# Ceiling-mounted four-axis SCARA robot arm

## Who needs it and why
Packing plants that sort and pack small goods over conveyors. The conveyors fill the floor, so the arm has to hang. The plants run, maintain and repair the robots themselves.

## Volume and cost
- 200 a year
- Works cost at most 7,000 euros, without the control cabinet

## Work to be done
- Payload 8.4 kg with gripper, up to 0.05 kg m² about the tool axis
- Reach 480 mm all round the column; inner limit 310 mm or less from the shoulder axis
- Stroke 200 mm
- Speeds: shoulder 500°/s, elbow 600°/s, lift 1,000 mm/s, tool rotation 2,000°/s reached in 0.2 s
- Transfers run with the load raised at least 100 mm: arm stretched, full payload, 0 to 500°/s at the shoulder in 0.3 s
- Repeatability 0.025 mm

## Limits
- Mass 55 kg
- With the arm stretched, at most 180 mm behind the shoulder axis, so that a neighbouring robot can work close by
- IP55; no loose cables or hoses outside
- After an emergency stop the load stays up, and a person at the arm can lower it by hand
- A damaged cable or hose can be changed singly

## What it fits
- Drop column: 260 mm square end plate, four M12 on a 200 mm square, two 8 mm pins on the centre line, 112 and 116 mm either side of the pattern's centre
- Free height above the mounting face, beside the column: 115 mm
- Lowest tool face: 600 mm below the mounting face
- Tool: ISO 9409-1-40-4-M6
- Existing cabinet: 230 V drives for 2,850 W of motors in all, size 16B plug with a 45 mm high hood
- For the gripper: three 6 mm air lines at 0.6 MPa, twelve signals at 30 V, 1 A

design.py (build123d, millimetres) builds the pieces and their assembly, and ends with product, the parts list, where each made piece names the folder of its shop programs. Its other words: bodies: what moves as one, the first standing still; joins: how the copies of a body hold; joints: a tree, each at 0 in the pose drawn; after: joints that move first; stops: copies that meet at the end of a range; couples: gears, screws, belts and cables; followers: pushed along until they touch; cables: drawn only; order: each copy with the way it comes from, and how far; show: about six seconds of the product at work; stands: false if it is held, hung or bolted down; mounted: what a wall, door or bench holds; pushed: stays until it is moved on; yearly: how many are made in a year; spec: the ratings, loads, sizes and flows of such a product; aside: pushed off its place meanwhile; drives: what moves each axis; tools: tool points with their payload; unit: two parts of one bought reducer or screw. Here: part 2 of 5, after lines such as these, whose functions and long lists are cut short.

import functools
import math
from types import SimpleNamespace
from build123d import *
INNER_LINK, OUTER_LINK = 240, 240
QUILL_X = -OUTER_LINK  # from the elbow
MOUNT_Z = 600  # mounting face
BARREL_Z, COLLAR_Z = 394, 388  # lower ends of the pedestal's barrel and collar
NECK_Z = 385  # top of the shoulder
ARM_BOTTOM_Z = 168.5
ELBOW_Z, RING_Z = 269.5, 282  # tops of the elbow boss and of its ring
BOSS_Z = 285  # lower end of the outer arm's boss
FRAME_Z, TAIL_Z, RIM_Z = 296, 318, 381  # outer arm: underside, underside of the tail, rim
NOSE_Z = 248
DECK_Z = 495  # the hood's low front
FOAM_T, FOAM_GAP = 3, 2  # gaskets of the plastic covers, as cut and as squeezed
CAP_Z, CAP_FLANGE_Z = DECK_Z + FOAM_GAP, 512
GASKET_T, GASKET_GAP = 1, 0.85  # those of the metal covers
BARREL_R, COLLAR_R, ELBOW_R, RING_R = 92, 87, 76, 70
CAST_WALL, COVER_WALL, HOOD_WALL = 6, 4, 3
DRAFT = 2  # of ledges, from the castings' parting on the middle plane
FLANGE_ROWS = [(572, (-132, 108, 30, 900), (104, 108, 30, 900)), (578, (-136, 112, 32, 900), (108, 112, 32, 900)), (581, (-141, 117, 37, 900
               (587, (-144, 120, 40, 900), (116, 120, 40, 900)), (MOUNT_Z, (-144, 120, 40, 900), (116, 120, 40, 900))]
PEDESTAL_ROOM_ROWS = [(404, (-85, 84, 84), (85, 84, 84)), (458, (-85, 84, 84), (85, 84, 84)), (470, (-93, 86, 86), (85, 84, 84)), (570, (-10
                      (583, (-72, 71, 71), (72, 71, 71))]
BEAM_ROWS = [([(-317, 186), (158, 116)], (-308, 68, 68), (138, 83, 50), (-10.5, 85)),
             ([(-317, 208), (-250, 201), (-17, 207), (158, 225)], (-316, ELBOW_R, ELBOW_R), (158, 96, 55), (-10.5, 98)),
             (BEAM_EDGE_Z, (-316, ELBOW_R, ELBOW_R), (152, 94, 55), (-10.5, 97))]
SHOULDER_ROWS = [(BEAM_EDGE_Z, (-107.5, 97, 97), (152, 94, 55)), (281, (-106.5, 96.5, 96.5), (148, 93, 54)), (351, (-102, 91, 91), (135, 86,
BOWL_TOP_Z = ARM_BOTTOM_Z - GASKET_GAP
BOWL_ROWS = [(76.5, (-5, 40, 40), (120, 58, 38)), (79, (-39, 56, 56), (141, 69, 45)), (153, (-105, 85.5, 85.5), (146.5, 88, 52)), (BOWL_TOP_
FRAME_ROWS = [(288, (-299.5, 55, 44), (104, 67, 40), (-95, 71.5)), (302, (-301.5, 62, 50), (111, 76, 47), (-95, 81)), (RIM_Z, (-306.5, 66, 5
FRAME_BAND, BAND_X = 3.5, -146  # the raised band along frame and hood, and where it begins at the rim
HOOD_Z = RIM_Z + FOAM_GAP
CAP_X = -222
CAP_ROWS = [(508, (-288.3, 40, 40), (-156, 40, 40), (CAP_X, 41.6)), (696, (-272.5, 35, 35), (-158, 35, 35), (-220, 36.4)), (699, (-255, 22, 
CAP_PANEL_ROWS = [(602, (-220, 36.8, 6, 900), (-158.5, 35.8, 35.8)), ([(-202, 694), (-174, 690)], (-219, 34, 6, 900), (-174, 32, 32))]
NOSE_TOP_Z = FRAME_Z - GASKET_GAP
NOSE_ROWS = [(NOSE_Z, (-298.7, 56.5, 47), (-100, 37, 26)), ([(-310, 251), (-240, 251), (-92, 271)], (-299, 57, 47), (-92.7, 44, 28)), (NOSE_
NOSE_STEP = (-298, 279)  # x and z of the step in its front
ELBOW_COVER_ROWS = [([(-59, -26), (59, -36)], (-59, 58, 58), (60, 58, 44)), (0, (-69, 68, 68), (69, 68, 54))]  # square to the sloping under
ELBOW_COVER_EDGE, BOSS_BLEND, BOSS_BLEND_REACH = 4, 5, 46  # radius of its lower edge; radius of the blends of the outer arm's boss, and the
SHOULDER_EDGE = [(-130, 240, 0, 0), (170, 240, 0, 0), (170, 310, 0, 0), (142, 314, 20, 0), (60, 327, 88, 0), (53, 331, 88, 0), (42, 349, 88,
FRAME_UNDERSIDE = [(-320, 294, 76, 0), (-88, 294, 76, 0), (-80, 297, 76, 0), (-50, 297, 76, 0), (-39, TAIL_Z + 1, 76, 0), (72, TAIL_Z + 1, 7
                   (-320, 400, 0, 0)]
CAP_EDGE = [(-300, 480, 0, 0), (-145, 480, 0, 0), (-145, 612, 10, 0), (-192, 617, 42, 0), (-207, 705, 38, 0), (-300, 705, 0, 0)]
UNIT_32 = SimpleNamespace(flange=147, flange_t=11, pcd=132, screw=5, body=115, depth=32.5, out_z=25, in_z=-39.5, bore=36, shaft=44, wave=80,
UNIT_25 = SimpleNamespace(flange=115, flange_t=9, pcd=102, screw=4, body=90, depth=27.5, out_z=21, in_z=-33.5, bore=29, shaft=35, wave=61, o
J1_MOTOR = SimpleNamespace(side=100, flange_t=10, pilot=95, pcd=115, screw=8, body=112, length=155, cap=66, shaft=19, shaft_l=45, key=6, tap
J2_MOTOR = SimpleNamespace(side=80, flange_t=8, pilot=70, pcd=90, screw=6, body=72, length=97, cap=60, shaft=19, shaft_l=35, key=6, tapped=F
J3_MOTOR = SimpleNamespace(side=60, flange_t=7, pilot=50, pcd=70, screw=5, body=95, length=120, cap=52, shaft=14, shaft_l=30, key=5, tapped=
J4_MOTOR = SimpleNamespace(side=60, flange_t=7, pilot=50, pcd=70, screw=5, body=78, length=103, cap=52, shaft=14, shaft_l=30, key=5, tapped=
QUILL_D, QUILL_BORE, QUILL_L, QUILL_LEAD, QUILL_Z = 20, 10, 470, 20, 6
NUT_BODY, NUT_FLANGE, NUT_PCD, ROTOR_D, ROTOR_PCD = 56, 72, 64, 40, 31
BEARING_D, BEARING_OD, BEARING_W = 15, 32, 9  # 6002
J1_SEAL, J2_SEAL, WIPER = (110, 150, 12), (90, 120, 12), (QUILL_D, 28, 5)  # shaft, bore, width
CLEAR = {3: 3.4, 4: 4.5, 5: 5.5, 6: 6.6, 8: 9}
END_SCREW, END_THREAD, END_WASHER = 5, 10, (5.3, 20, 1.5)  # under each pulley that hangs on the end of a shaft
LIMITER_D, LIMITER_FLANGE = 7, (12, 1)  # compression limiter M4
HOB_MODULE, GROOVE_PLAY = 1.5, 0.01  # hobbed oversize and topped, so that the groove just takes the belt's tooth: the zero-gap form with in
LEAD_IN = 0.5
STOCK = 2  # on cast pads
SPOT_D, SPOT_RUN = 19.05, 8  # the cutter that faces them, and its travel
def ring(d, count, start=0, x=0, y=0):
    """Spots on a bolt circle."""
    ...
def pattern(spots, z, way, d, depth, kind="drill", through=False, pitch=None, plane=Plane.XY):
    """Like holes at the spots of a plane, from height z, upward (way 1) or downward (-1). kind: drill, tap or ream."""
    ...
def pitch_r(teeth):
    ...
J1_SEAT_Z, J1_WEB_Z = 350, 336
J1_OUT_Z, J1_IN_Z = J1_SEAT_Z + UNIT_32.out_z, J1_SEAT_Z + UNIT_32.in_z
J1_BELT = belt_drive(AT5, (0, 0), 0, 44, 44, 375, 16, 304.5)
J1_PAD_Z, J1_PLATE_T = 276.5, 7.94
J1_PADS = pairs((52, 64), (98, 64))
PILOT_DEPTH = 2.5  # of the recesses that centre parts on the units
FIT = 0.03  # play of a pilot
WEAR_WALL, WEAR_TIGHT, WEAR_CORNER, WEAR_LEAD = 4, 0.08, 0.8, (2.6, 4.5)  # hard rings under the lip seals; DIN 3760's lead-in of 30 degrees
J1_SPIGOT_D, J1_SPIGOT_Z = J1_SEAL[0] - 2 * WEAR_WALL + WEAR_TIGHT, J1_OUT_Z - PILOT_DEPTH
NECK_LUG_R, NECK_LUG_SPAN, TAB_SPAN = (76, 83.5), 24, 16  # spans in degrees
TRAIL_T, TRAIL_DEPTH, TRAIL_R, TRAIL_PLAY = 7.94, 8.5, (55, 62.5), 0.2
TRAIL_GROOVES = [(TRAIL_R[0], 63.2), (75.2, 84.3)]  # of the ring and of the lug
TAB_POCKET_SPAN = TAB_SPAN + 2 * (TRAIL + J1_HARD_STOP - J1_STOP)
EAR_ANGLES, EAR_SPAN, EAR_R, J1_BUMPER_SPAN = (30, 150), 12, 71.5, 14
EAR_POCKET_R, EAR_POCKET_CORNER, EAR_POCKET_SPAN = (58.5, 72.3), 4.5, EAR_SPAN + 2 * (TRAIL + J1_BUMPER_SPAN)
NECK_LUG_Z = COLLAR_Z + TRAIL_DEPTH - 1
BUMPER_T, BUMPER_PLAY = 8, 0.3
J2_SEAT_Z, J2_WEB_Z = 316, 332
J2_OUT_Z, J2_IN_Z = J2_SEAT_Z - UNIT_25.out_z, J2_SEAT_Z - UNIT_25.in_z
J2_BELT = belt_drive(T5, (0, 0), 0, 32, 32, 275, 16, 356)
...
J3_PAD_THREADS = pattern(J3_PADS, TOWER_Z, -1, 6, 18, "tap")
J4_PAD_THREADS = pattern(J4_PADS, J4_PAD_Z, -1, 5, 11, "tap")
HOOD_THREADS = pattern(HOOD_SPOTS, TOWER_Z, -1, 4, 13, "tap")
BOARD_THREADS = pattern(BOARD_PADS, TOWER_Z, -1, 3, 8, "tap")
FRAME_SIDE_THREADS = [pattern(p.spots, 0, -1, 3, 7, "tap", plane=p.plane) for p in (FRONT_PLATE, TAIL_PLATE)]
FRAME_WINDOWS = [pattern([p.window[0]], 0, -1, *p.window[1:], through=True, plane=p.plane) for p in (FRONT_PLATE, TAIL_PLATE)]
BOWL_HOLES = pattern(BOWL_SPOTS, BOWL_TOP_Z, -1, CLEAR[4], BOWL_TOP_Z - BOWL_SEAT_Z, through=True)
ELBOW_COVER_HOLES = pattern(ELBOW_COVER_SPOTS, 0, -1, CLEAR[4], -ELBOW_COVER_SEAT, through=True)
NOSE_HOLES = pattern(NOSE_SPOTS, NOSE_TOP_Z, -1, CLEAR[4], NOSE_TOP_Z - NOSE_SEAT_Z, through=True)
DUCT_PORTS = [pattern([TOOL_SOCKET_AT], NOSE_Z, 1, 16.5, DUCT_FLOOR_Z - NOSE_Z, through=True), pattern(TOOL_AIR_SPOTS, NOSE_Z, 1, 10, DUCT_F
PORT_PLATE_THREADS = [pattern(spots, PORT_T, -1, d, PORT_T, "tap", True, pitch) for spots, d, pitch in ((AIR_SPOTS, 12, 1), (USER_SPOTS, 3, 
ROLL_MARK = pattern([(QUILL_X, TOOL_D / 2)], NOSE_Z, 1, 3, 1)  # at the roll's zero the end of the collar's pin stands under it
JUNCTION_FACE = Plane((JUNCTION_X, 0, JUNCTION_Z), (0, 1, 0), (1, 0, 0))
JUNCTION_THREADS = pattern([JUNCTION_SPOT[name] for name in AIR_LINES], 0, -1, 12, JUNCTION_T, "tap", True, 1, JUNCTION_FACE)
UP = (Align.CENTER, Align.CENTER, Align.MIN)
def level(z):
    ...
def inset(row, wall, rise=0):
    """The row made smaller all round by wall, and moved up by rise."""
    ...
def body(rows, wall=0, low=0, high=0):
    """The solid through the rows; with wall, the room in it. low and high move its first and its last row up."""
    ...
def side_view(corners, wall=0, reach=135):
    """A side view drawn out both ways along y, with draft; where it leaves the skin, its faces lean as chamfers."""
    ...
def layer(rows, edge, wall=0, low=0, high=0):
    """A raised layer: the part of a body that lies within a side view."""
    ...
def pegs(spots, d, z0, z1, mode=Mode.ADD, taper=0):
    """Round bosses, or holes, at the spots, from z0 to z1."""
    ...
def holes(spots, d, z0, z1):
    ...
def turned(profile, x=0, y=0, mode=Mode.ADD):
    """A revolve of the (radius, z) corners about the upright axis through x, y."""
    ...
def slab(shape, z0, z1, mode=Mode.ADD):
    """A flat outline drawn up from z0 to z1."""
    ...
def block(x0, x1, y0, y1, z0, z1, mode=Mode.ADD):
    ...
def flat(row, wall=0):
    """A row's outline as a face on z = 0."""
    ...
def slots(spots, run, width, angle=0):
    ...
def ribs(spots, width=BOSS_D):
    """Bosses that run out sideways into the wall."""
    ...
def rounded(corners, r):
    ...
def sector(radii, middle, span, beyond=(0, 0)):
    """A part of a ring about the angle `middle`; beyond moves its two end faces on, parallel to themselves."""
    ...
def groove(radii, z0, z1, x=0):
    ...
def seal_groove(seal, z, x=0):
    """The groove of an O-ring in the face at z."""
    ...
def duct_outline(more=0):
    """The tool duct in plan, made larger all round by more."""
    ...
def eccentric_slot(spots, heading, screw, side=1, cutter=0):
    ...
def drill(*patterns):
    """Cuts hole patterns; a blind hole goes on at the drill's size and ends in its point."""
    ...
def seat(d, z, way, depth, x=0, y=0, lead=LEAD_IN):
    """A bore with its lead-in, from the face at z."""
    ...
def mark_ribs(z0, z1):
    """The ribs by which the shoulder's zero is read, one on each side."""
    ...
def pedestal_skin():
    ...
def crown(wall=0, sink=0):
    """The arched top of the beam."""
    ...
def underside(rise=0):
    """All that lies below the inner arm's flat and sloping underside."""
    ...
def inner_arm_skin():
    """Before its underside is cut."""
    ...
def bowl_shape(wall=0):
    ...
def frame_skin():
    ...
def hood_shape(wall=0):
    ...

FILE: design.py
def cap_shape(wall=0):
    with BuildPart() as shape:
        add(layer([(z, front, back) for z, front, back, _ in CAP_ROWS[:2]], CAP_EDGE, wall, -3, -1) if wall else layer(CAP_ROWS, CAP_EDGE))
        add(body(CAP_PANEL_ROWS, wall + 0.3 * bool(wall), 0, -wall))
    return shape.part


# ---------------------------------------------------------------- castings
@functools.cache
def pedestal_room():
    with BuildPart() as room:
        add(body(PEDESTAL_ROOM_ROWS))
        block(PORT_WALL_X, 100, -100, 100, 390, 574, Mode.SUBTRACT)
        pegs([(0, 0)], 2 * HATCH_R - 4, 578, MOUNT_Z + 8)
        with BuildSketch(PORT):
            RectangleRounded(*PORT_WINDOW)
        extrude(amount=12, both=True)
        holes([(0, 0)], 2 * PEDESTAL_PAD_R, 390, PEDESTAL_FLOOR_Z + STOCK)
        block(-100, -PEDESTAL_PAD_R + 4, -BRACKET_W / 2 - 2, BRACKET_W / 2 + 2, 390, SHELF_Z, Mode.SUBTRACT)
        holes([PEDESTAL_EARTH], EARTH_BOSS_D, 390, EARTH_SEAT_Z + STOCK)
    return room.part


def zero_marks():
    return [Pos(0, side * BARREL_R, MARK[2]) * Rot(90, 0, 0) * Solid.extrude(slots([(0, 0)], MARK[1] - MARK[0], MARK[0], 90).face().moved(Pos(0, 0, -1)), (0, 0, 2)) for side in (-1, 1)]


def tab_pocket():
    """Where the ring's tab lies, opposite the neck's lug; its two ends are the metal stop."""
    return sector((TRAIL_GROOVES[0][0], TRAIL_GROOVES[1][1]), -90, TAB_POCKET_SPAN)


def ear_pockets(less=0):
    """Each holds an ear of the ring, and a bumper at either end; less draws their walls in."""
    inner, outer = EAR_POCKET_R
    with BuildSketch() as outlines:
        add([sector((inner + less, outer - less), angle, EAR_POCKET_SPAN, (-less, -less)) for angle in EAR_ANGLES])
        fillet(outlines.vertices(), EAR_POCKET_CORNER - less)
    return outlines.sketch


def drain_ends(y):
    """A drain runs from the middle of the gutter out through the flange's front."""
    return (-math.sqrt(((LID_D + GUTTER_D) / 4 + 3) ** 2 - y ** 2), y), (FLANGE_ROWS[-1][1][0] - DRAIN_W, y)


def make_pedestal():
    spigot_r, spigot_z = J1_SPIGOT_D / 2, J1_SPIGOT_Z
    with BuildPart() as part:
        add(pedestal_skin())
        turned([(0, spigot_z), (spigot_r - LEAD_IN, spigot_z), (spigot_r, spigot_z + LEAD_IN), (spigot_r, COLLAR_Z), (0, COLLAR_Z)])
        add([pedestal_room(), *zero_marks()], mode=Mode.SUBTRACT)
        # mounting face and lid
        block(*FLANGE_RELIEF[:2], -130, 130, MOUNT_Z - FLANGE_RELIEF[2], MOUNT_Z, Mode.SUBTRACT)
        holes([(0, 0)], GUTTER_D, LID_Z, MOUNT_Z)
        groove((LID_D / 2 - 1, GUTTER_D / 2), GUTTER_Z, LID_Z)
        seal_groove(LID_SEAL, LID_Z)
        with BuildSketch(level(GUTTER_Z)):
            for a, b in map(drain_ends, (-DRAIN_Y, DRAIN_Y)):
                SlotCenterPoint(((a[0] + b[0]) / 2, a[1]), b, DRAIN_W)
        extrude(amount=MOUNT_Z - GUTTER_Z, mode=Mode.SUBTRACT)
        holes(MOUNT_HOLES.spots, BOLT_SEAT_D, 565, BOLT_SEAT_Z)
        # connector face
        block(PORT_X, 80, -70, 70, PORT_Z - PORT_L / 2 - 1, PORT_Z + PORT_L / 2 + 1, Mode.SUBTRACT)
        # floor, and the seat on the reducer
        holes([(0, 0)], 2 * PEDESTAL_PAD_R + 2, PEDESTAL_FLOOR_Z, SHELF_Z)
        seat(UNIT_32.out_d + FIT, spigot_z, 1, PILOT_DEPTH)
        holes([(0, 0)], UNIT_32.shaft + 4, J1_OUT_Z, J1_OUT_Z + 2)
        seat(J1_SLEEVE.d, PEDESTAL_FLOOR_Z, -1, PEDESTAL_FLOOR_Z - J1_OUT_Z)
        holes([PEDESTAL_EARTH], EARTH_BOSS_D + 2, EARTH_SEAT_Z, EARTH_SEAT_Z + 4)
        # ways of the trailing stop
        for radii in TRAIL_GROOVES:
            groove(radii, COLLAR_Z, COLLAR_Z + TRAIL_DEPTH)
        for pocket in (tab_pocket(), ear_pockets()):
            slab(pocket, COLLAR_Z, COLLAR_Z + TRAIL_DEPTH, Mode.SUBTRACT)
        drill(MOUNT_HOLES, MOUNT_DOWELS, LID_THREADS, PORT_THREADS, J1_OUT_HOLES, J1_DOWEL_HOLE, SHELF_THREADS, J1_SLEEVE_THREADS, PEDESTAL_EARTH_THREAD)
    return part.part


ELBOW_TIE_PAD = (ELBOW_BRACKET_X - 16, ELBOW_BRACKET_X + 16, -41, 30)


@functools.cache
def inner_arm_room():
    with BuildPart() as room:
        add(body(BEAM_ROWS, CAST_WALL, 0, -CAST_WALL))
        add(underside(CAST_WALL + 1), mode=Mode.SUBTRACT)
        add(crown(CAST_WALL + 0.5, 1))
        add(layer(SHOULDER_ROWS[:-1:2], SHOULDER_EDGE, CAST_WALL + 0.5, -10, J1_WEB_Z - 6 - SHOULDER_ROWS[2][0]))
        add(body([(300, (-82, 81, 81), (134, 66, 66)), (J1_WEB_Z - 4, (-81, 80, 80), (110, 70, 70))]))
        pegs([(-INNER_LINK, 0)], 2 * (ELBOW_R - CAST_WALL - 2), 245, ELBOW_Z - 10)
        slab(flat(BOWL_ROWS[-1], 10), 160, 180)
        slab(flat(ELBOW_HATCH), 165, 208)
        # what stands into the room: screw bosses and pads
        pegs(BOWL_SPOTS, BOSS_D - 1, 155, ARM_BOTTOM_Z + 18, Mode.SUBTRACT)
        with BuildSketch(ELBOW_FACE):
            with Locations(*ELBOW_COVER_SPOTS):
                Circle(BOSS_D / 2)
        extrude(amount=17, mode=Mode.SUBTRACT)
        slab(ribs(J1_PADS), J1_PAD_Z - STOCK, 345, Mode.SUBTRACT)
        holes([(-INNER_LINK, 0)], 2 * ELBOW_PAD_R, ELBOW_PAD_Z - STOCK, ELBOW_Z)
        block(*ELBOW_TIE_PAD, ELBOW_PAD_Z, ELBOW_Z, Mode.SUBTRACT)
    return room.part


def neck_marks():
    return mark_ribs(NECK_RIB[2], NECK_Z)


def make_inner_arm():
    with BuildPart() as part:
        add([inner_arm_skin(), *neck_marks()])
        add([underside(), inner_arm_room()], mode=Mode.SUBTRACT)
        # shoulder: seal, reducer, motor pads
        seat(J1_SEAL[1], NECK_Z, -1, J1_SEAL[2], lead=1)
        holes([(0, 0)], UNIT_32.flange + 1, J1_SEAT_Z, NECK_Z)
        seat(UNIT_32.body + FIT, J1_SEAT_Z, -1, 25)
        slab(slots(J1_PADS, SPOT_RUN, SPOT_D), J1_PAD_Z - 4, J1_PAD_Z, Mode.SUBTRACT)
        # the stop's lug; the seal's lead-in ends short of it
        slab(sector(NECK_LUG_R, 90, NECK_LUG_SPAN), NECK_Z - 1, NECK_LUG_Z)
        slab(sector((J1_SEAL[1] / 2, NECK_LUG_R[1]), 90, NECK_LUG_SPAN + 8), NECK_Z - 1, NECK_Z)
        # elbow: groove of the O-ring, pilot of the ring, pad for its screws
        seal_groove(RING_SEAL, ELBOW_Z, -INNER_LINK)
        seat(RING_PILOT_D + FIT, ELBOW_Z, -1, 25, -INNER_LINK)
        holes([(-INNER_LINK, 0)], 2 * ELBOW_PAD_R + 2, ELBOW_PAD_Z - 4, ELBOW_PAD_Z)
        drill(J1_CASE_THREADS, J1_PAD_THREADS, BOWL_THREADS, J2_OUT_HOLES, ARM_DOWEL, ELBOW_TIE_THREADS, ELBOW_COVER_THREADS)
    return part.part


FRAME_PADS = [(J2_PADS, J2_PAD_Z), (J3_PADS + HOOD_SPOTS + BOARD_PADS, TOWER_Z), (J4_PADS, J4_PAD_Z)]
FRAME_FACED_X = -78  # the underside is faced from the nose to here


def plate_pad(plate):
    """The drafted pad under an inspection plate, with its stock."""
    at, (length, width) = plate.plane.origin, plate.size
    x0, x1 = sorted((at.X + math.copysign(1.5, at.X), at.X - math.copysign(9 if at.X < 0 else 30, at.X)))
    z0, z1 = at.Z - length / 2 - 1, min(at.Z + length / 2 + 1, RIM_Z - 2)
    return side_view([(x0, z0, width / 2, 0), (x1, z0, width / 2, 0), (x1, z1, width / 2, 0), (x0, z1, width / 2, 0)], reach=width / 2 + 1)


@functools.cache
def frame_outside():
    (width, high), root = DOG_PAD, J2_SEAL[1] / 2 - 4
    with BuildPart() as outside:
        add([frame_skin(), plate_pad(FRONT_PLATE), plate_pad(TAIL_PLATE)])
        with BuildSketch(FAR_SIDE.offset(root)):  # the pad of the stop dog, with its stock
            with Locations((0, BOSS_Z - STOCK - 1 + high / 2)):
                RectangleRounded(width, high, 2)
        extrude(amount=DOG_HEAD_Y[1] - root, taper=DRAFT)
    return outside.part


@functools.cache
def frame_room():
    with BuildPart() as room:
        add(layer(FRAME_ROWS[1:], FRAME_UNDERSIDE, CAST_WALL, FRAME_FLOOR_Z - FRAME_ROWS[1][0], 8))
        holes([(0, 0)], 2 * RING_R - 6, FRAME_Z, J2_WEB_Z)
        holes([QUILL], 2 * TOWER_R, FRAME_Z, TOWER_Z + STOCK)
        holes([QUILL], 2 * TOWER_FOOT_R, FRAME_Z, TOWER_FOOT_Z)
        for spots, z in FRAME_PADS:
            slab(ribs(spots, BOSS_D - 1), FRAME_Z, z + STOCK, Mode.SUBTRACT)
        holes(NOSE_SPOTS[:2], BOSS_D + 4, FRAME_Z, FRAME_Z + 15)
        slab(slots([(x - 2, y) for x, y in NOSE_SPOTS[2:]], 4, BOSS_D), FRAME_Z, CARRIER_PAD_Z, Mode.SUBTRACT)
        block(COUNTER[0] - 23, COUNTER[0] + 23, -36, 36, FRAME_Z, CARRIER_PAD_Z, Mode.SUBTRACT)
        block(-310, -294, -21, 21, 322, 378, Mode.SUBTRACT)
        block(99, 115, -28, 28, 320, 341, Mode.SUBTRACT)
    return room.part


def dog_head(play=0):
    """The head of the stop dog in plan, run on outward; with play, its notch in the frame."""
    half = (DOG_W + play) / 2
    return rounded([(-half, DOG_HEAD_Y[0] - 10 * play), (half, DOG_HEAD_Y[0] - 10 * play), (half, DOG_HEAD_Y[1] + 12), (-half, DOG_HEAD_Y[1] + 12)], DOG_CORNER)


def make_outer_arm_frame():
    with BuildPart() as part:
        add(frame_outside())
        add(frame_room(), mode=Mode.SUBTRACT)
        block(-320, FRAME_FACED_X, -100, 100, BOSS_Z, FRAME_Z, Mode.SUBTRACT)
        block(-320, FRONT_PLATE.plane.origin.X, -45, 45, FRONT_FACE_Z, RIM_Z, Mode.SUBTRACT)
        block(TAIL_PLATE.plane.origin.X, 125, -45, 45, J2_SEAT_Z, TAIL_FACE_Z, Mode.SUBTRACT)
        # elbow: seal, flange and body of the reducer
        block(-RING_R, RING_R, 0, 100, RING_Z - 5, BOSS_Z, Mode.SUBTRACT)
        slab(dog_head(FIT), BOSS_Z, DOG_SEAT_Z, Mode.SUBTRACT)
        seat(J2_SEAL[1], BOSS_Z, 1, J2_SEAL[2])
        holes([(0, 0)], UNIT_25.flange + 1, BOSS_Z, J2_SEAT_Z)
        seat(UNIT_25.body + FIT, J2_SEAT_Z, 1, J2_WEB_Z - J2_SEAT_Z + 0.5)
        # bore and seat of the nut carrier
        holes([QUILL], 2 * TOWER_R + 2, TOWER_Z, TOWER_Z + 4)
        holes([QUILL], NUT_CARRIER_FLANGE[0] + 0.5, FRAME_Z, NUT_CARRIER_THREADS.z)
        seat(NUT_CARRIER_D + FIT, NUT_CARRIER_THREADS.z, 1, TOWER_Z - FRAME_Z, QUILL_X)
        # pads of motors, board and hood; ways for the countershaft and the tool's lines
        for spots, z in FRAME_PADS:
            slab(slots(spots, SPOT_RUN, SPOT_D), z, RIM_Z, Mode.SUBTRACT)
        holes([COUNTER], CARRIER_D + SLIDE, FRAME_Z, CARRIER_PAD_Z)
        holes([LINE_HOLE_AT], LINE_HOLE_D, FRAME_Z, TOWER_FOOT_Z + 0.5)
        drill(J2_CASE_THREADS, DOG_THREADS, NUT_CARRIER_THREADS, NOSE_THREADS, CARRIER_THREADS, DUCT_THREADS, J2_PAD_THREADS, J3_PAD_THREADS, J4_PAD_THREADS, HOOD_THREADS, BOARD_THREADS,
              *FRAME_SIDE_THREADS, *FRAME_WINDOWS)
    return part.part


def cup_room(inside, spots, rim_z, depth, boss=BOSS_D):
    """The room in a cast cover, less its screw bosses."""
    with BuildPart() as room:
        add(inside)
        for x, y in spots:
            turned([(0, rim_z - depth), (boss / 2 + 0.8, rim_z - depth), (boss / 2 - 0.7, rim_z + 8), (0, rim_z + 8)], x, y, Mode.SUBTRACT)
    return room.part


def bowl_room():
    return cup_room(bowl_shape(COVER_WALL), BOWL_SPOTS, BOWL_TOP_Z, 45)


def make_bowl():
    with BuildPart() as part:
        add(bowl_shape())
        add(bowl_room(), mode=Mode.SUBTRACT)
        holes(BOWL_SPOTS, COUNTERBORE_D, 125, BOWL_SEAT_Z)
        drill(BOWL_HOLES)
    return part.part


def elbow_cover_skin():
    with BuildPart() as skin:
        add(body(ELBOW_COVER_ROWS))
        fillet(skin.faces().sort_by(Axis.Z)[0].edges(), ELBOW_COVER_EDGE)
    return skin.part


def elbow_cover_room():
    return cup_room(body(ELBOW_COVER_ROWS, COVER_WALL + 0.5, COVER_WALL, 3), ELBOW_COVER_SPOTS, 0, 40, NOTCH_BOSS_D)


ELBOW_COVER_NOTCHES = [((x, y), (x + NOTCH_RUN[0], y + math.copysign(NOTCH_RUN[1], y)) if y else (x - NOTCH_RUN[1], 0)) for x, y in ELBOW_COVER_SPOTS]


def make_elbow_cover():
    with BuildPart() as part:
        add(elbow_cover_skin())
        add(elbow_cover_room(), mode=Mode.SUBTRACT)
        with BuildSketch(level(ELBOW_COVER_SEAT)):
            for a, b in ELBOW_COVER_NOTCHES:
                SlotCenterPoint(((a[0] + b[0]) / 2, (a[1] + b[1]) / 2), b, NOTCH_W)
        extrude(amount=-30, mode=Mode.SUBTRACT)
        drill(ELBOW_COVER_HOLES)
    return part.part


def nose_step(wall=0):
    """What the step takes off the nose cover's front, with draft; with wall, off the room behind it."""
    x, z = NOSE_STEP[0] + wall, NOSE_STEP[1] + wall
    corners = [(x + (z - NOSE_Z) * math.tan(math.radians(1.2)), NOSE_Z - 1), (x, z), (x - 10, z + 2), (x - 10, NOSE_Z - 1)]
    return Solid.extrude(Face(Wire.make_polygon([(x, -60, z) for x, z in corners])), (0, 120, 0))


def nose_skin():
    with BuildPart() as skin:
        add(body(NOSE_ROWS))
        add(nose_step(), mode=Mode.SUBTRACT)
    return skin.part

def nose_room():
    with BuildPart() as room:
        add(body([inset(row, 0, rise) for row, rise in zip(NOSE_ROWS, (COVER_WALL, COVER_WALL + 1, 3))], COVER_WALL + 0.5))
        add(nose_step(COVER_WALL + 0.3), mode=Mode.SUBTRACT)
        for x, y in NOSE_SPOTS[2:]:  # the rear bosses fill their corners
            slab(Pos(x + 12, y + math.copysign(12, y)) * port_outline(41, 41, 8.5), NOSE_Z, NOSE_SEAT_Z + 8, Mode.SUBTRACT)
        pegs([(QUILL_X - 25, 0)], 140, NOSE_Z, NOSE_FLOOR_Z, Mode.SUBTRACT, 10)  # the thick floor that backs the buffer
        slab(duct_outline(6), NOSE_Z + 3, NOSE_PAD_Z, Mode.SUBTRACT)
    return cup_room(room.part, NOSE_SPOTS, NOSE_TOP_Z, 46)


def make_nose_cover():
    with BuildPart() as part:
        add(nose_skin())
        add(nose_room(), mode=Mode.SUBTRACT)
        holes([QUILL], TOP_BUFFER_D, NOSE_Z, WIPER_Z)
        groove((WIPER_BOSS_D / 2, TOP_BUFFER_D / 2 + BUMPER_PLAY), NOSE_Z, TOP_BUFFER_Z + TOP_BUFFER_T, QUILL_X)
        seat(WIPER[1], WIPER_Z, 1, WIPER[2], QUILL_X)
        holes([QUILL], QUILL_D + 3, WIPER_Z, NOSE_FLOOR_Z + 1)
        holes([QUILL], BELT_ROOM_D, BELT_ROOM_Z, NOSE_TOP_Z)
        holes(NOSE_SPOTS, COUNTERBORE_D, NOSE_Z, NOSE_SEAT_Z)
        # window of the tool duct, with a lead-in for its O-ring
        slab(duct_outline(WINDOW_PLAY), NOSE_Z, NOSE_PAD_Z, Mode.SUBTRACT)
        add(Solid.make_loft([duct_outline(WINDOW_PLAY + more).moved(Pos(0, 0, NOSE_PAD_Z - WINDOW_LEAD + more)) for more in (0, WINDOW_LEAD)], ruled=True), mode=Mode.SUBTRACT)
        drill(NOSE_HOLES, ROLL_MARK)
    return part.part


# ---------------------------------------------------------------- moulded covers
def cones(spots, d, z0, z1, draft):
    """Solids that grow from the diameter d at z0."""
    return [Solid.make_cone(d / 2, d / 2 + abs(z1 - z0) * math.tan(math.radians(draft)), abs(z1 - z0), Plane((x, y, z0), z_dir=(0, 0, z1 - z0))) for x, y in spots]


def hood_columns(top=KNOB_Z + 5):
    return cones(HOOD_SPOTS, WELL_D + 2 * WELL_WALL, TOWER_Z, top, WELL_DRAFT)


@functools.cache
def hood_skin():
    with BuildPart() as skin:
        add([hood_shape(), *cones([KNOB_AT], KNOB_PAD_D, KNOB_Z, KNOB_Z - 4.5, 35)])
    return skin.part


@functools.cache
def hood_room():
    with BuildPart() as room:
        add([hood_shape(HOOD_WALL), *cones([KNOB_AT], KNOB_PAD_D - 5, KNOB_Z - KNOB_PAD_T, KNOB_Z - 9, 15)])
        add([*hood_columns(), *cones(CAP_SPOTS, 9.5, DECK_Z - 12, DECK_Z, 1.5)], mode=Mode.SUBTRACT)
    return room.part


def hood_openings():
    """Screw wells, holes of the inserts and of the button, and the way for the quill."""
    with BuildPart() as openings:
        add(cones(HOOD_SPOTS, WELL_D, TOWER_Z + WELL_FLOOR, KNOB_Z + 5, WELL_DRAFT))
        pegs(HOOD_SPOTS, LIMITER_D, TOWER_Z, TOWER_Z + WELL_FLOOR)
        slab(slots([(CAP_X, 0)], DECK_OPENING[0] - DECK_OPENING[1], DECK_OPENING[1]), DECK_Z - HOOD_WALL, DECK_Z + 1)
        pegs(CAP_SPOTS, 5, DECK_Z - 10, DECK_Z + 1)
        pegs([KNOB_AT], 22.4, KNOB_Z - KNOB_PAD_T, KNOB_Z + 1)
    return openings.part


def make_hood():
    with BuildPart() as part:
        add(hood_skin())
        add(hood_room(), mode=Mode.SUBTRACT)
        add(hood_columns(HOOD_Z + 1))
        add(hood_openings(), mode=Mode.SUBTRACT)
    return part.part


def cap_flange(wall=0):
    with BuildSketch() as sketch:
        with Locations((CAP_X, 0)):
            RectangleRounded(CAP_FLANGE[0] - 2 * wall, CAP_FLANGE[1] - 2 * wall, CAP_FLANGE[2] - wall)
    return sketch.sketch


def cap_foot(wall=0):
    return Solid.make_loft([cap_flange(wall + more).wire().moved(Pos(0, 0, z)) for z, more in ((CAP_Z - bool(wall), 0), (CAP_FLANGE_Z - wall, 0.4))], ruled=True)


def cap_tucks():
    """Each is also the slide that moulds it."""
    half, y, lean = TUCK
    section = [(y, 0), (y + 12 * math.tan(math.radians(lean)), 12), (y + 60, 15), (y + 60, -2)]
    return [Solid.extrude(Face(Wire.make_polygon([(CAP_X - half, side * y, CAP_FLANGE_Z + z) for y, z in section])), (2 * half, 0, 0)) for side in (-1, 1)]


def cap_posts(top=CAP_FLANGE_Z - 1):
    """They stand on the hood through the gasket, and so set its squeeze."""
    return cones(CAP_SPOTS, CAP_POST_D, DECK_Z, top, 1.5)


@functools.cache
def cap_skin():
    with BuildPart() as skin:
        add([cap_shape(), cap_foot()])
    return skin.part


@functools.cache
def cap_room():
    with BuildPart() as room:
        add([cap_shape(CAP_WALL), cap_foot(CAP_WALL)])
        add(cap_posts(), mode=Mode.SUBTRACT)
    return room.part


def make_quill_cap():
    with BuildPart() as part:
        add(cap_skin())
        add([cap_room(), *cap_tucks()], mode=Mode.SUBTRACT)
        add(cap_posts(CAP_Z + 1))
        holes(CAP_SPOTS, CLEAR[4], DECK_Z, CAP_FLANGE_Z)
    return part.part


# ---------------------------------------------------------------- gaskets
def gasket(outline, opening, spots=(), t=GASKET_T, hole=CLEAR[4]):
    with BuildPart() as part:
        slab(outline, 0, t)
        with BuildSketch():
            add(opening)
            if spots:
                with Locations(*spots):
                    Circle(6, mode=Mode.SUBTRACT)
        extrude(amount=t, mode=Mode.SUBTRACT)
        if spots:
            holes(spots, hole, 0, t)
    return part.part


def port_outline(length, width, r):
    return rounded([(-length / 2, -width / 2), (length / 2, -width / 2), (length / 2, width / 2), (-length / 2, width / 2)], r)


def make_port_gasket():
    return gasket(port_outline(PORT_L, PORT_W, 6), port_outline(*PORT_WINDOW), PORT_SPOTS)


def make_bowl_gasket():
    return gasket(flat(BOWL_ROWS[-1], 0.2), flat(BOWL_ROWS[-1], 6), BOWL_SPOTS)


def make_elbow_gasket():
    return gasket(flat(ELBOW_COVER_ROWS[-1], 0.2), flat(ELBOW_COVER_ROWS[-1], 6), ELBOW_COVER_SPOTS)


def make_nose_gasket():
    with BuildSketch() as opening:
        add(flat(NOSE_ROWS[-1], 5))
        add(slots([(x + 10, y) for x, y in NOSE_SPOTS[2:]], 20, 11), mode=Mode.SUBTRACT)
    return gasket(flat(NOSE_ROWS[-1], 0.2), opening.sketch, NOSE_SPOTS)


def make_hood_gasket():
    with BuildSketch() as outline:
        add(flat(FRAME_ROWS[-1], 0.2 - FRAME_BAND))
        with Locations((BAND_X, 0)):
            Rectangle(400, 200, align=(Align.MAX, Align.CENTER), mode=Mode.SUBTRACT)
        add(flat(FRAME_ROWS[-1], 0.2))
    return gasket(outline.sketch, flat(FRAME_ROWS[-1], 5.5), t=FOAM_T)


def make_cap_gasket():
    return gasket(cap_flange(0.5), slots([(CAP_X, 0)], DECK_OPENING[0] - DECK_OPENING[1], DECK_OPENING[1] + 4), CAP_SPOTS, FOAM_T, CAP_POST_D + 0.5)


def inspection_gasket(plate):
    at, d, _ = plate.window
    return gasket(port_outline(*plate.size, 3), Pos(*at) * Face(Wire.make_circle(d / 2)), plate.spots, hole=CLEAR[3])


def make_front_gasket():
    return inspection_gasket(FRONT_PLATE)


def make_tail_gasket():
    return inspection_gasket(TAIL_PLATE)


# ---------------------------------------------------------------- buffers of the stops, in rubber of 90 Shore A
def make_stop_buffer():
    return gasket(Face(Wire.make_circle(STOP_COLLAR_D / 2 - 1)), Face(Wire.make_circle(QUILL_D / 2 + 1)), t=BUFFER_T)


def make_top_buffer():
    return gasket(Face(Wire.make_circle(TOP_BUFFER_D / 2)), Face(Wire.make_circle(WIPER_BOSS_D / 2 + BUMPER_PLAY)), t=TOP_BUFFER_T)


def make_shoulder_bumper():
    """It lies in the anticlockwise end of a pocket that ends on +x."""
    with BuildPart() as part:
        with BuildSketch() as outline:
            add(sector((TRAIL_GROOVES[0][1] + BUMPER_PLAY, EAR_POCKET_R[1] - BUMPER_PLAY), -J1_BUMPER_SPAN / 2, J1_BUMPER_SPAN))
            fillet(outline.vertices().sort_by(Axis.X)[-1], EAR_POCKET_CORNER)
        extrude(amount=BUMPER_T)
    return part.part


def make_elbow_bumper():
    """It lies at the side of a dog that stands on +x."""
    with BuildPart() as part:
        with BuildSketch() as outline:
            add(sector((STOP_GROOVE[0] + BUMPER_PLAY, STOP_GROOVE[1] - BUMPER_PLAY), 0, 0, (-DOG_W / 2, DOG_W / 2 + J2_BUMPER_L)))
            fillet(outline.vertices().group_by(Axis.Y)[-1], STOP_CORNER)
        extrude(amount=BUMPER_T)
    return part.part


# ---------------------------------------------------------------- sheet metal
def make_pedestal_lid():
    with BuildPart() as part:
        Cylinder(LID_D / 2, LID_T, align=UP)
        holes(LID_THREADS.spots, CLEAR[4], 0, LID_T)
    return part.part


def d_shape(length, width, r):
    """The outline of a D-sub, whose ends lean by 10 degrees."""
    lean = math.tan(math.radians(10))
    half = length / 2 + r * lean
    return rounded([(-half, -width / 2), (half, -width / 2), (half - width * lean, width / 2), (width * lean - half, width / 2)], r)


def port_plate_blank():
    with BuildPart() as part:
        slab(port_outline(PORT_L, PORT_W, 6), 0, PORT_T)
        slab(Pos(*POWER_AT) * port_outline(*POWER_CUTOUT, 2), 0, PORT_T, Mode.SUBTRACT)
        slab(Pos(*USER_AT) * d_shape(*USER_CUTOUT, 3), 0, PORT_T, Mode.SUBTRACT)
        holes(PORT_SPOTS, CLEAR[4], 0, PORT_T)
    return part.part


def make_connector_plate():
    with BuildPart() as part:
        add(port_plate_blank())
        drill(*PORT_PLATE_THREADS)
    return part.part


def inspection_plate(plate):
    with BuildPart() as part:
        slab(port_outline(*plate.size, 3), 0, INSPECTION_T)
        holes(plate.spots, CLEAR[3], 0, INSPECTION_T)
    return part.part


def make_front_plate():  # closes the inspection hole between the two nuts
    return inspection_plate(FRONT_PLATE)


def make_tail_plate():  # closes the inspection hole at the elbow belt
    return inspection_plate(TAIL_PLATE)


def motor_plate_sizes(motor, belt, t, corners, pads, screw, small=()):
    threads = [pattern(ring(motor.pcd, 4, 45, *belt.far), t, -1, motor.screw, t, "tap", True)] + ([pattern(small, t, -1, 4, t, "tap", True)] if small else [])
    return SimpleNamespace(at=belt.far, pilot=motor.pilot + 0.1, t=t, corners=corners, pads=pads, screw=screw, heading=belt.heading, threads=threads)


# Motor plates, each of which slides along its belt on slots
J1_PLATE = motor_plate_sizes(J1_MOTOR, J1_BELT, J1_PLATE_T, [(22, -54), (40, -73), (110, -73), (130, -48), (130, 48), (110, 73), (40, 73), (22, 48), (-46, 42), (-46, 19), (22, 19)], J1_PADS, 6,
                             [*bracket_spots(SHOULDER_BRACKET_X, J1_BUNDLE_R + HARNESS_BRACKET.reach), J1_EARTH])
J2_PLATE = motor_plate_sizes(J2_MOTOR, J2_BELT, PLATE_T, [(16.5, -44), (23, -69.5), (46, -69.5), (56, -61), (84, -61), (99, -36), (99, 36), (84, 61), (56, 61), (46, 69.5), (23, 69.5), (18, 42), (-17, 42), (-17, 16), (16.5, 16)],
                             J2_PADS, 5, [*bracket_spots(0, J2_BUNDLE_R + ELBOW_MAST.reach), J2_EARTH])
J4_PLATE = motor_plate_sizes(J4_MOTOR, J4_BELT, PLATE_T, [(-125, -70), (-10, -70), (-10, -48), (-35, -22), (-35, 22), (-11, 48), (-11, 69), (-31, 69), (-31, 58), (-57, 30), (-57, -6), (-109, -6), (-109, -36), (-125, -52)],
                             J4_PADS, 5)


def motor_plate_blank(plate):
    with BuildPart() as part:
        slab(rounded(plate.corners, 4), 0, plate.t)
        slab(slots(plate.pads[1:], SLIDE, CLEAR[plate.screw], plate.heading), 0, plate.t, Mode.SUBTRACT)
        slab(eccentric_slot(plate.pads, plate.heading, plate.screw), 0, plate.t, Mode.SUBTRACT)
    return part.part


def motor_plate(plate):
    with BuildPart() as part:
        add(motor_plate_blank(plate))
        holes([plate.at], plate.pilot, 0, plate.t)
        drill(*plate.threads)
    return part.part


def make_j1_motor_plate():
    return motor_plate(J1_PLATE)


def make_j2_motor_plate():
    return motor_plate(J2_PLATE)


def make_j4_motor_plate():
    return motor_plate(J4_PLATE)


def make_trailing_ring():
    with BuildPart() as part:
        with BuildSketch():
            Circle(TRAIL_R[1])
            add(sector((TRAIL_R[0], NECK_LUG_R[1]), -90, TAB_SPAN))
            add([sector((TRAIL_R[0], EAR_R), angle, EAR_SPAN) for angle in EAR_ANGLES])
            Circle(TRAIL_R[0] + TRAIL_PLAY, mode=Mode.SUBTRACT)
        extrude(amount=TRAIL_T)
    return part.part


def make_stop_seat():
    with BuildPart() as part:
        Cylinder(SEAT_D / 2, PLATE_T, align=UP)
        (root, tip), gap, half = FORK_X, FORK_GAP / 2, FORK_GAP / 2 + FORK_PRONG
        slab(Rot(0, 0, J3_BELT.heading) * rounded([(0, -half), (tip, -half), (tip, -gap), (root, -gap), (root, gap), (tip, gap), (tip, half), (0, half)], 2), 0, PLATE_T)
        holes([(0, 0)], QUILL_D + 2, 0, PLATE_T)
        holes(SEAT_SPOTS, CLEAR[4], 0, PLATE_T)
    return part.part


BRACKET_END = 7  # foot beyond the screws


def tie_spots(b):
    return ring(TIE_SPAN, 2, b.turn, b.offset, b.tie)


def angle_section(foot, upright, t):
    """A bent angle's section, with the outside of its corner at the origin."""
    with BuildSketch() as section:
        Polygon((0, 0), (foot, 0), (foot, t), (t, t), (t, upright), (0, upright), align=None)
        fillet(section.vertices().sort_by_distance((t, t, 0))[0], t)
        fillet(section.vertices().sort_by_distance((0, 0, 0))[0], 2 * t)
    return section.sketch


def bracket(b):
    """An angle: the upright's back is the face y = 0, the foot stands on z = 0."""
    t, high = BRACKET_T, b.tie + BRACKET_TIP
    with BuildPart() as part:
        with BuildSketch(Plane.YZ):
            add(angle_section(b.reach + BRACKET_END, high, t))
        extrude(amount=BRACKET_W / 2, both=True)
        fillet([e for e in part.edges() if abs(e.length - t) < 0.01 and (e.center().Z > high - 0.1 or e.center().Y > b.reach)], 3)
        holes(bracket_spots(0, b.reach), CLEAR[4], 0, t)
        with BuildSketch(Plane.XZ):
            with Locations(*tie_spots(b)):
                Circle(TIE_HOLE / 2)
        extrude(amount=-t, mode=Mode.SUBTRACT)
    return part.part


def make_harness_bracket():
    return bracket(HARNESS_BRACKET)


def make_pedestal_bracket():
    return bracket(PEDESTAL_BRACKET)


def make_elbow_mast():
    return bracket(ELBOW_MAST)


JUNCTION_HALF = 2 * JUNCTION_PITCH + JUNCTION_EDGE
JUNCTION_NOTCH_X = ELBOW_BRACKET_X + 20  # ahead of it the foot leaves room for the elbow's bracket


def socket_cutout():
    with BuildSketch() as cutout:
        Circle(SOCKET_HOLE / 2)
        with Locations((SOCKET_FLAT, 0)):
            Rectangle(SOCKET_HOLE, SOCKET_HOLE, align=(Align.MIN, Align.CENTER), mode=Mode.SUBTRACT)
    return cutout.sketch


def make_junction_bracket():
    front, side = JUNCTION_FOOT
    with BuildPart() as part:
        with BuildSketch(Plane((JUNCTION_X, 0, ELBOW_PAD_Z), (-1, 0, 0), (0, -1, 0))):
            add(angle_section(JUNCTION_X - front, ELBOW_PAD_Z - JUNCTION_Z + JUNCTION_EDGE, JUNCTION_T))
        extrude(amount=JUNCTION_HALF, both=True)
        for y0, y1 in ((-JUNCTION_HALF, JUNCTION_STEM[0]), (JUNCTION_STEM[1], JUNCTION_HALF)):
            block(front, JUNCTION_X, y0, y1, JUNCTION_Z + JUNCTION_EDGE, ELBOW_PAD_Z, Mode.SUBTRACT)
        block(front, JUNCTION_NOTCH_X, -JUNCTION_HALF, side, ELBOW_PAD_Z - JUNCTION_T, ELBOW_PAD_Z, Mode.SUBTRACT)
        holes(JUNCTION_SPOTS, CLEAR[4], ELBOW_PAD_Z - JUNCTION_T, ELBOW_PAD_Z)
        with BuildSketch(JUNCTION_FACE):
            with Locations(*[JUNCTION_SPOT[name] for name in POWER_LINES + SIGNAL_LINES]):
                add(socket_cutout())
        extrude(amount=-JUNCTION_T, mode=Mode.SUBTRACT)
        drill(JUNCTION_THREADS)
    return part.part


def make_arm_board():
    with BuildPart() as part:
        slab(port_outline(*BOARD_SIZE, 2), 0, BOARD_T)
        holes(BOARD_SPOTS + ring(CELL_PEGS, 2, 0, *CELL_AT), 3.2, 0, BOARD_T)
    return part.part


# ---------------------------------------------------------------- turned and milled pieces
def stepped(*steps, lead=LEAD_IN):
    """The corners (radius, z) of one side of a turned piece, from its steps (diameter, z from, z to); lead > 0 breaks the edges of an outside, < 0 those of a bore."""
    corners = []
    for k, (d, z0, z1) in enumerate(steps):
        r, c = d / 2, abs(lead)
        free = [not 0 <= k + way < len(steps) or (d - steps[k + way][0]) * math.copysign(1, lead) > 4 * c for way in (-1, 1)]
        corners += ([(r - lead, z0), (r, z0 + c)] if free[0] and c else [(r, z0)]) + ([(r, z1 - c), (r - lead, z1)] if free[1] and c else [(r, z1)])
    return corners


def lathe_sizes(outside, inside=()):
    return SimpleNamespace(outside=outside, inside=inside or [(0, outside[0][1]), (0, outside[-1][1])])


def spun(sizes):
    return turned([*sizes.outside, *sizes.inside[::-1]])


RING_TOP_Z = J2_OUT_Z + PILOT_DEPTH
ELBOW_RING = lathe_sizes(stepped((RING_PILOT_D, J2_SLEEVE.seat, ELBOW_Z), (2 * RING_R, ELBOW_Z, RING_Z), (J2_SPIGOT_D, RING_Z, RING_TOP_Z)),
                         stepped((J2_SLEEVE.d, J2_SLEEVE.seat, J2_OUT_Z - 2), (UNIT_25.shaft + 4, J2_OUT_Z - 2, J2_OUT_Z), (UNIT_25.out_d + FIT, J2_OUT_Z, RING_TOP_Z), lead=-LEAD_IN))


def stop_groove():
    with BuildSketch() as outline:
        add(sector(STOP_GROOVE, 90, 2 * J2_STOP, [DOG_W / 2 + J2_BUMPER_L] * 2))
        fillet(outline.vertices(), STOP_CORNER)
    return outline.sketch


def make_elbow_ring():
    with BuildPart() as part:
        spun(ELBOW_RING)
        slab(stop_groove(), RING_Z - STOP_DEPTH, RING_Z, Mode.SUBTRACT)
        drill(RING_HOLES, RING_DOWEL_HOLE, J2_DOWEL_HOLE, RING_ZERO_HOLE, J2_SLEEVE_THREADS)
    return part.part


def make_stop_dog():
    with BuildPart() as part:
        block(-DOG_W / 2, DOG_W / 2, DOG_NOSE_R[0], DOG_HEAD_Y[1], DOG_Z, DOG_SHOULDER_Z)
        groove((DOG_NOSE_R[1], 2 * DOG_NOSE_R[1]), DOG_Z, DOG_HEAD_Z)
        slab(dog_head(), DOG_SHOULDER_Z, DOG_SEAT_Z)
        block(-DOG_W, DOG_W, DOG_HEAD_Y[1], 2 * DOG_HEAD_Y[1], DOG_Z, DOG_SEAT_Z, Mode.SUBTRACT)
        drill(DOG_HOLES, DOG_ZERO_HOLE)
    return part.part


def wear_ring_sizes(seal, length, flange=None, stock=0):
    """The hardened and ground land of a lip seal: its seat on z = 0, the lead-in at the top. stock is left for grinding."""
    r, (rise, run) = seal[0] / 2, WEAR_LEAD
    foot = [(flange[0] / 2, 0), (flange[0] / 2, flange[1]), (r + WEAR_CORNER, flange[1]), (r + stock, flange[1] + WEAR_CORNER - stock)] if flange else [(r + stock, 0)]
    sizes = lathe_sizes([*foot, (r + stock, length - run - stock * run / rise), (r - rise, length)], stepped((2 * (r - WEAR_WALL - stock), 0, length), lead=-0.3 - stock))
    sizes.land, sizes.bore = (seal[0], flange[1] + WEAR_CORNER - stock if flange else 0, length - run), (seal[0] - 2 * WEAR_WALL, 0, length)
    return sizes


J1_WEAR_RING, J2_WEAR_RING = (J1_SEAL, COLLAR_Z - J1_SPIGOT_Z, WEAR_FLANGE), (J2_SEAL, RING_TOP_Z - RING_Z)


def make_j1_wear_ring():  # its flange keeps the trailing ring in
    with BuildPart() as part:
        spun(wear_ring_sizes(*J1_WEAR_RING))
    return part.part


def make_j2_wear_ring():
    with BuildPart() as part:
        spun(wear_ring_sizes(*J2_WEAR_RING))
    return part.part


NUT_CARRIER = lathe_sizes(stepped((NUT_CARRIER_FLANGE[0], FRAME_Z, NUT_CARRIER_THREADS.z), (NUT_CARRIER_D - SLEEVE_PLAY, NUT_CARRIER_THREADS.z, TOWER_Z)), stepped((NUT_BODY + FIT, FRAME_Z, TOWER_Z), lead=-LEAD_IN))


def make_nut_carrier():  # it goes sideways onto the quill between the two nuts, so that neither leaves the shaft
    with BuildPart() as part:
        spun(NUT_CARRIER)
        block(-NUT_CARRIER_FLANGE[0], 0, -NUT_CARRIER_SLOT / 2, NUT_CARRIER_SLOT / 2, FRAME_Z, TOWER_Z, Mode.SUBTRACT)
        drill(SPLINE_NUT_THREADS, SCREW_NUT_THREADS, NUT_CARRIER_HOLES)
    return part.part


def eccentric_sizes(screw):
    """Its flange's seat on z = 0, the body below."""
    sizes = lathe_sizes(stepped((ECCENTRIC_D[screw], -ECCENTRIC_L, 0), (ECCENTRIC_FLANGE[0], 0, ECCENTRIC_H), lead=0.3))
    sizes.hole = pattern([(-THROW, 0)], ECCENTRIC_H, -1, screw + 0.1, ECCENTRIC_H + ECCENTRIC_L, through=True)
    return sizes


def eccentric(screw):
    sizes = eccentric_sizes(screw)
    with BuildPart() as part:
        spun(sizes)
        with BuildSketch(level(ECCENTRIC_FLANGE[1])):
            Circle(ECCENTRIC_FLANGE[0])
            RegularPolygon(ECCENTRIC_HEXAGON[0] / 2, 6, major_radius=False, mode=Mode.SUBTRACT)
        extrude(amount=ECCENTRIC_HEXAGON[1], mode=Mode.SUBTRACT)
        drill(sizes.hole)
    return part.part


def make_small_eccentric():
    return eccentric(5)


def make_large_eccentric():
    return eccentric(6)


def sleeve_sizes(s):
    """Lines the hollow shaft: centred by its first 20 mm, flange on z = 0, tube toward -z."""
    sizes = lathe_sizes(stepped((s.d - 0.4, -s.length, -21), (s.d - SLEEVE_PLAY, -20, 0), (s.flange, 0, SLEEVE_FLANGE_T)), stepped((s.bore, -s.length, SLEEVE_FLANGE_T), lead=-LEAD_IN))
    sizes.holes = pattern(s.spots, SLEEVE_FLANGE_T, -1, CLEAR[s.screw], SLEEVE_FLANGE_T, through=True)
    return sizes


def sleeve(s):
    sizes = sleeve_sizes(s)
    with BuildPart() as part:
        spun(sizes)
        drill(sizes.holes)
    return part.part


def make_j1_sleeve():
    return sleeve(J1_SLEEVE)


def make_j2_sleeve():
    return sleeve(J2_SLEEVE)


def tip_d(form, teeth):
    return round(2 * (pitch_r(teeth) - form.land), 2)


def flank_angle(form, teeth, shift, r):
    """Half the angle of a hobbed groove at the radius r."""
    angle = math.radians(form.hob)
    lean = math.acos(min(HOB_MODULE * teeth / 2 * math.cos(angle) / r, 1))
    return (math.pi / 2 - 2 * shift * math.tan(angle)) / teeth - math.tan(angle) + angle + math.tan(lean) - lean


def hob_shift(form, teeth):
    """The shift at which the belt's tooth, as it lies round the pulley, has no more than GROOVE_PLAY between the flanks."""
    (root, tip, high), r = form.tooth, tip_d(form, teeth) / 2
    spare = min(flank_angle(form, teeth, 0, r - high * k) - (root + (tip - root) * k + GROOVE_PLAY) / 2 / pitch_r(teeth) for k in (0, 0.5, 1))
    return round(spare * teeth / 2 / math.tan(math.radians(form.hob)), 3)


def toothed(teeth, side):
    """A pulley's section, with a groove on +x. side: one flank as (radius, angle from the groove's middle), from root to tip."""
    edges, step = [], math.tau / teeth
    for k in range(teeth):
        groove = [(r, k * step - t) for r, t in side[::-1]] + [(r, k * step + t) for r, t in side]
        land = [groove[-1], (side[-1][0], (k + 0.5) * step), (side[-1][0], (k + 1) * step - side[-1][1])]
        groove, land = ([(r * math.cos(t), r * math.sin(t)) for r, t in spots] for spots in (groove, land))
        edges += [*(Edge.make_line(a, b) for a, b in zip(groove, groove[1:])), Edge.make_three_point_arc(*land)]
    return Face(Wire(edges))


def hobbed(form, teeth):
    shift, tip = hob_shift(form, teeth), tip_d(form, teeth) / 2
    root = HOB_MODULE * (teeth / 2 + shift - 1.25)
    return toothed(teeth, [(r, flank_angle(form, teeth, shift, r)) for r in (root, (root + tip) / 2, tip)])


def pulley_sizes(belt, web, pilot, bore, screw, pcd, recess=3, skirt=None):
    """A belt's plain pulley, which is screwed to a rotor: its seat on z = 0, the rotor below. skirt: bore and length of a rim that reaches on past the pilot."""
    steps = [*([(skirt[0], -recess - skirt[1], -recess)] if skirt else []), (pilot + FIT, -recess, 0), (bore, 0, web)]
    face = (steps[0][1], web)
    sizes = lathe_sizes(stepped((tip_d(belt.form, belt.teeth), *face), lead=0), stepped(*steps, lead=-0.3))
    sizes.form, sizes.teeth, sizes.web, sizes.face, sizes.sink = belt.form, belt.teeth, web, face, 0
    sizes.holes = [pattern(ring(pcd, 6), web, -1, CLEAR[screw], web, through=True)]
    return sizes


# Pulleys
J1_PULLEY = pulley_sizes(J1_BELT, 16, UNIT_32.in_d, UNIT_32.bore, UNIT_32.in_screw, UNIT_32.in_pcd)
J2_PULLEY = pulley_sizes(J2_BELT, 16, UNIT_25.in_d, UNIT_25.bore, UNIT_25.in_screw, UNIT_25.in_pcd)
LIFT_PULLEY = pulley_sizes(J3_BELT, 11, ROTOR_D, QUILL_D + 1, 4, ROTOR_PCD, PILOT_DEPTH)
ROLL_PULLEY = pulley_sizes(ROLL_BELT, 21, ROTOR_D, QUILL_D + 1, 4, ROTOR_PCD, PILOT_DEPTH, (82, 3.5))
LIFT_PULLEY.sink = ROLL_PULLEY.sink = 4.5  # the stop seat and the nose cover lie close to these faces
SINK_D = 7.5
ROLL_PULLEY.holes.append(pattern(ring(64, 6, 30), ROLL_PULLEY.web, -1, 16, ROLL_PULLEY.web + PILOT_DEPTH, through=True))
COUNTER_HUB, COUNTER_FACE = 1.5, J4_BELT.width + 2

COUNTER_PULLEY = lathe_sizes(stepped((20, -COUNTER_HUB, 0), (tip_d(J4_BELT.form, J4_BELT.teeth), 0, COUNTER_FACE), lead=0), stepped((BEARING_D + FIT, -COUNTER_HUB, COUNTER_FACE), lead=-0.3))
COUNTER_PULLEY.form, COUNTER_PULLEY.teeth, COUNTER_PULLEY.face, COUNTER_PULLEY.sink = J4_BELT.form, J4_BELT.teeth, (0, COUNTER_FACE), 0
COUNTER_PULLEY.holes = [pattern(spots, COUNTER_FACE, -1, d, COUNTER_FACE, through=True) for spots, d in ((ring(40, 3, 60), CLEAR[4]), (ring(58, 6, 30), 14))]  # to hold it while it is topped, and to lighten it
HUB_KEYWAY = BEARING_D / 2 + 2.3  # DIN 6885


def pulley(sizes):
    with BuildPart() as part:
        slab(hobbed(sizes.form, sizes.teeth), *sizes.face)
        hub_r, hub_z = sizes.outside[0]
        if hub_z < sizes.face[0]:
            pegs([(0, 0)], 2 * hub_r, hub_z, sizes.face[0])
        turned([(0, hub_z), *sizes.inside, (0, sizes.face[1])], mode=Mode.SUBTRACT)
        drill(*sizes.holes)
        if sizes.sink:
            holes(sizes.holes[0].spots, SINK_D, sizes.web - sizes.sink, sizes.web)
    return part.part


def make_j1_pulley():
    return pulley(J1_PULLEY)


def make_j2_pulley():
    return pulley(J2_PULLEY)


def make_lift_pulley():
    return pulley(LIFT_PULLEY)


def make_roll_pulley():
    return pulley(ROLL_PULLEY)


def make_counter_pulley():
    with BuildPart() as part:
        add(pulley(COUNTER_PULLEY))
        block(0, HUB_KEYWAY, -KEY_W / 2, KEY_W / 2, -COUNTER_HUB, COUNTER_FACE, Mode.SUBTRACT)
    return part.part


COUNTERSHAFT = lathe_sizes(stepped((COUNTER_END_D, COUNTER_Z, COUNTER_SHOULDER_Z), (19, COUNTER_SHOULDER_Z, CARRIER_Z), (BEARING_D + 0.01, CARRIER_Z, COUNTER_TOP_Z), lead=0.3))  # k5
COUNTER_THREADS = [pattern([(0, 0)], COUNTER_TOP_Z, -1, 6, 12, "tap"), pattern([(0, 0)], COUNTER_Z, 1, END_SCREW, END_THREAD, "tap")]


def make_countershaft():
    with BuildPart() as part:
        spun(COUNTERSHAFT)
        for (z, length), d in zip(COUNTER_KEYS, (COUNTER_END_D, BEARING_D)):
            with BuildSketch(Plane.YZ.offset(d / 2 - KEY_DEPTH)):
                with Locations((0, z)):
                    SlotOverall(length, KEY_W, rotation=90)
            extrude(amount=KEY_DEPTH, mode=Mode.SUBTRACT)
        drill(*COUNTER_THREADS)
    return part.part


SPACER = lathe_sizes(stepped((19, 0, CARRIER_L - 2 * BEARING_W), lead=0.3), stepped((BEARING_D + 0.1, 0, CARRIER_L - 2 * BEARING_W), lead=-0.3))


def make_bearing_spacer():
    with BuildPart() as part:
        spun(SPACER)
    return part.part


CARRIER_TOP_Z = CARRIER_Z + CARRIER_L
BEARING_SEAT = BEARING_OD - 0.01  # M7
CARRIER = lathe_sizes(stepped((CARRIER_FLANGE[1], CARRIER_Z, FRAME_Z), (CARRIER_D, FRAME_Z, CARRIER_TOP_Z)),
                      stepped((BEARING_SEAT, CARRIER_Z, CARRIER_Z + BEARING_W), (28, CARRIER_Z + BEARING_W, CARRIER_TOP_Z - BEARING_W), (BEARING_SEAT, CARRIER_TOP_Z - BEARING_W, CARRIER_TOP_Z), lead=-LEAD_IN))
CARRIER_RELIEFS = [(x - COUNTER[0], y) for x, y in NOSE_SPOTS[2:]]  # for the nose cover's bosses


def make_countershaft_carrier():
    with BuildPart() as part:
        spun(CARRIER)
        block(-CARRIER_FLANGE[0] / 2, CARRIER_FLANGE[0] / 2, -50, 50, CARRIER_Z, CARRIER_TOP_Z, Mode.INTERSECT)
        holes(CARRIER_RELIEFS, SPOT_D, CARRIER_Z, FRAME_Z)
        slab(slots(CARRIER_SPOTS[1:], SLIDE, CLEAR[5]), CARRIER_Z, FRAME_Z, Mode.SUBTRACT)
        slab(eccentric_slot(CARRIER_SPOTS, 0, 5), CARRIER_Z, FRAME_Z, Mode.SUBTRACT)
    return part.part


def duct_flange():
    (x0, _), (x1, _) = DUCT_CORNERS
    return Pos((x0 + x1) / 2, 0) * port_outline(x1 - x0, DUCT_FLANGE[0], DUCT_FLANGE[2])


def make_tool_duct():  # it carries the tool's socket and air outlets, and shields their lines from the roll belt
    width, deep = DUCT_GROOVE
    with BuildPart() as part:
        slab(duct_outline(), NOSE_Z, FRAME_Z)
        chamfer(part.faces().sort_by(Axis.Z)[0].edges(), LEAD_IN)
        slab(duct_flange(), FRAME_Z - DUCT_FLANGE[1], FRAME_Z)
        slab(duct_outline(-DUCT_WALL), DUCT_FLOOR_Z, FRAME_Z, Mode.SUBTRACT)
        block(DUCT_CUT[0], COUNTER[0], -DUCT_FLANGE[0], DUCT_FLANGE[0], DUCT_CUT[1], FRAME_Z, Mode.SUBTRACT)
        slab(Face(duct_outline(1), [duct_outline(-deep)]), DUCT_GROOVE_Z, DUCT_GROOVE_Z + width, Mode.SUBTRACT)
        drill(DUCT_HOLES, *DUCT_PORTS)
    return part.part


MOUNT_BOX = (J3_BELT.far[0] - MOUNT_L / 2, J3_BELT.far[0] + MOUNT_L / 2, J3_BELT.far[1] - 32, MOUNT_EDGE_Y)
MOUNT_THREADS = pattern(ring(J3_MOTOR.pcd, 4, 45, *J3_BELT.far), J3_MOTOR_Z, -1, J3_MOTOR.screw, MOUNT_T, "tap", True)
MOUNT_POCKET_Z = J3_MOTOR_Z - ECCENTRIC_L - 0.5


def make_j3_motor_mount():
    x0, x1, y0, y1 = MOUNT_BOX
    with BuildPart() as part:
        slab(rounded([(x0, y0), (x1, y0), (x1, y1), (x0, y1)], 3), TOWER_Z, J3_MOTOR_Z)
        block(x0, x1, y0, MOUNT_FOOT_Y, TOWER_Z, J3_MOTOR_Z - MOUNT_T, Mode.SUBTRACT)
        seat(J3_MOTOR.pilot + FIT, J3_MOTOR_Z, -1, MOUNT_T, *J3_BELT.far)
        slab(slots(J3_PADS, SLIDE, CLEAR[6], J3_BELT.heading), TOWER_Z, J3_MOTOR_Z, Mode.SUBTRACT)
        slab(eccentric_slot(J3_PADS, J3_BELT.heading, 6, -1), MOUNT_POCKET_Z, J3_MOTOR_Z, Mode.SUBTRACT)
        drill(MOUNT_THREADS)
    return part.part


STOP_COLLAR = lathe_sizes(stepped((STOP_COLLAR_D, 0, STOP_COLLAR_L)), stepped((QUILL_D + 0.02, 0, STOP_COLLAR_L), lead=-LEAD_IN))
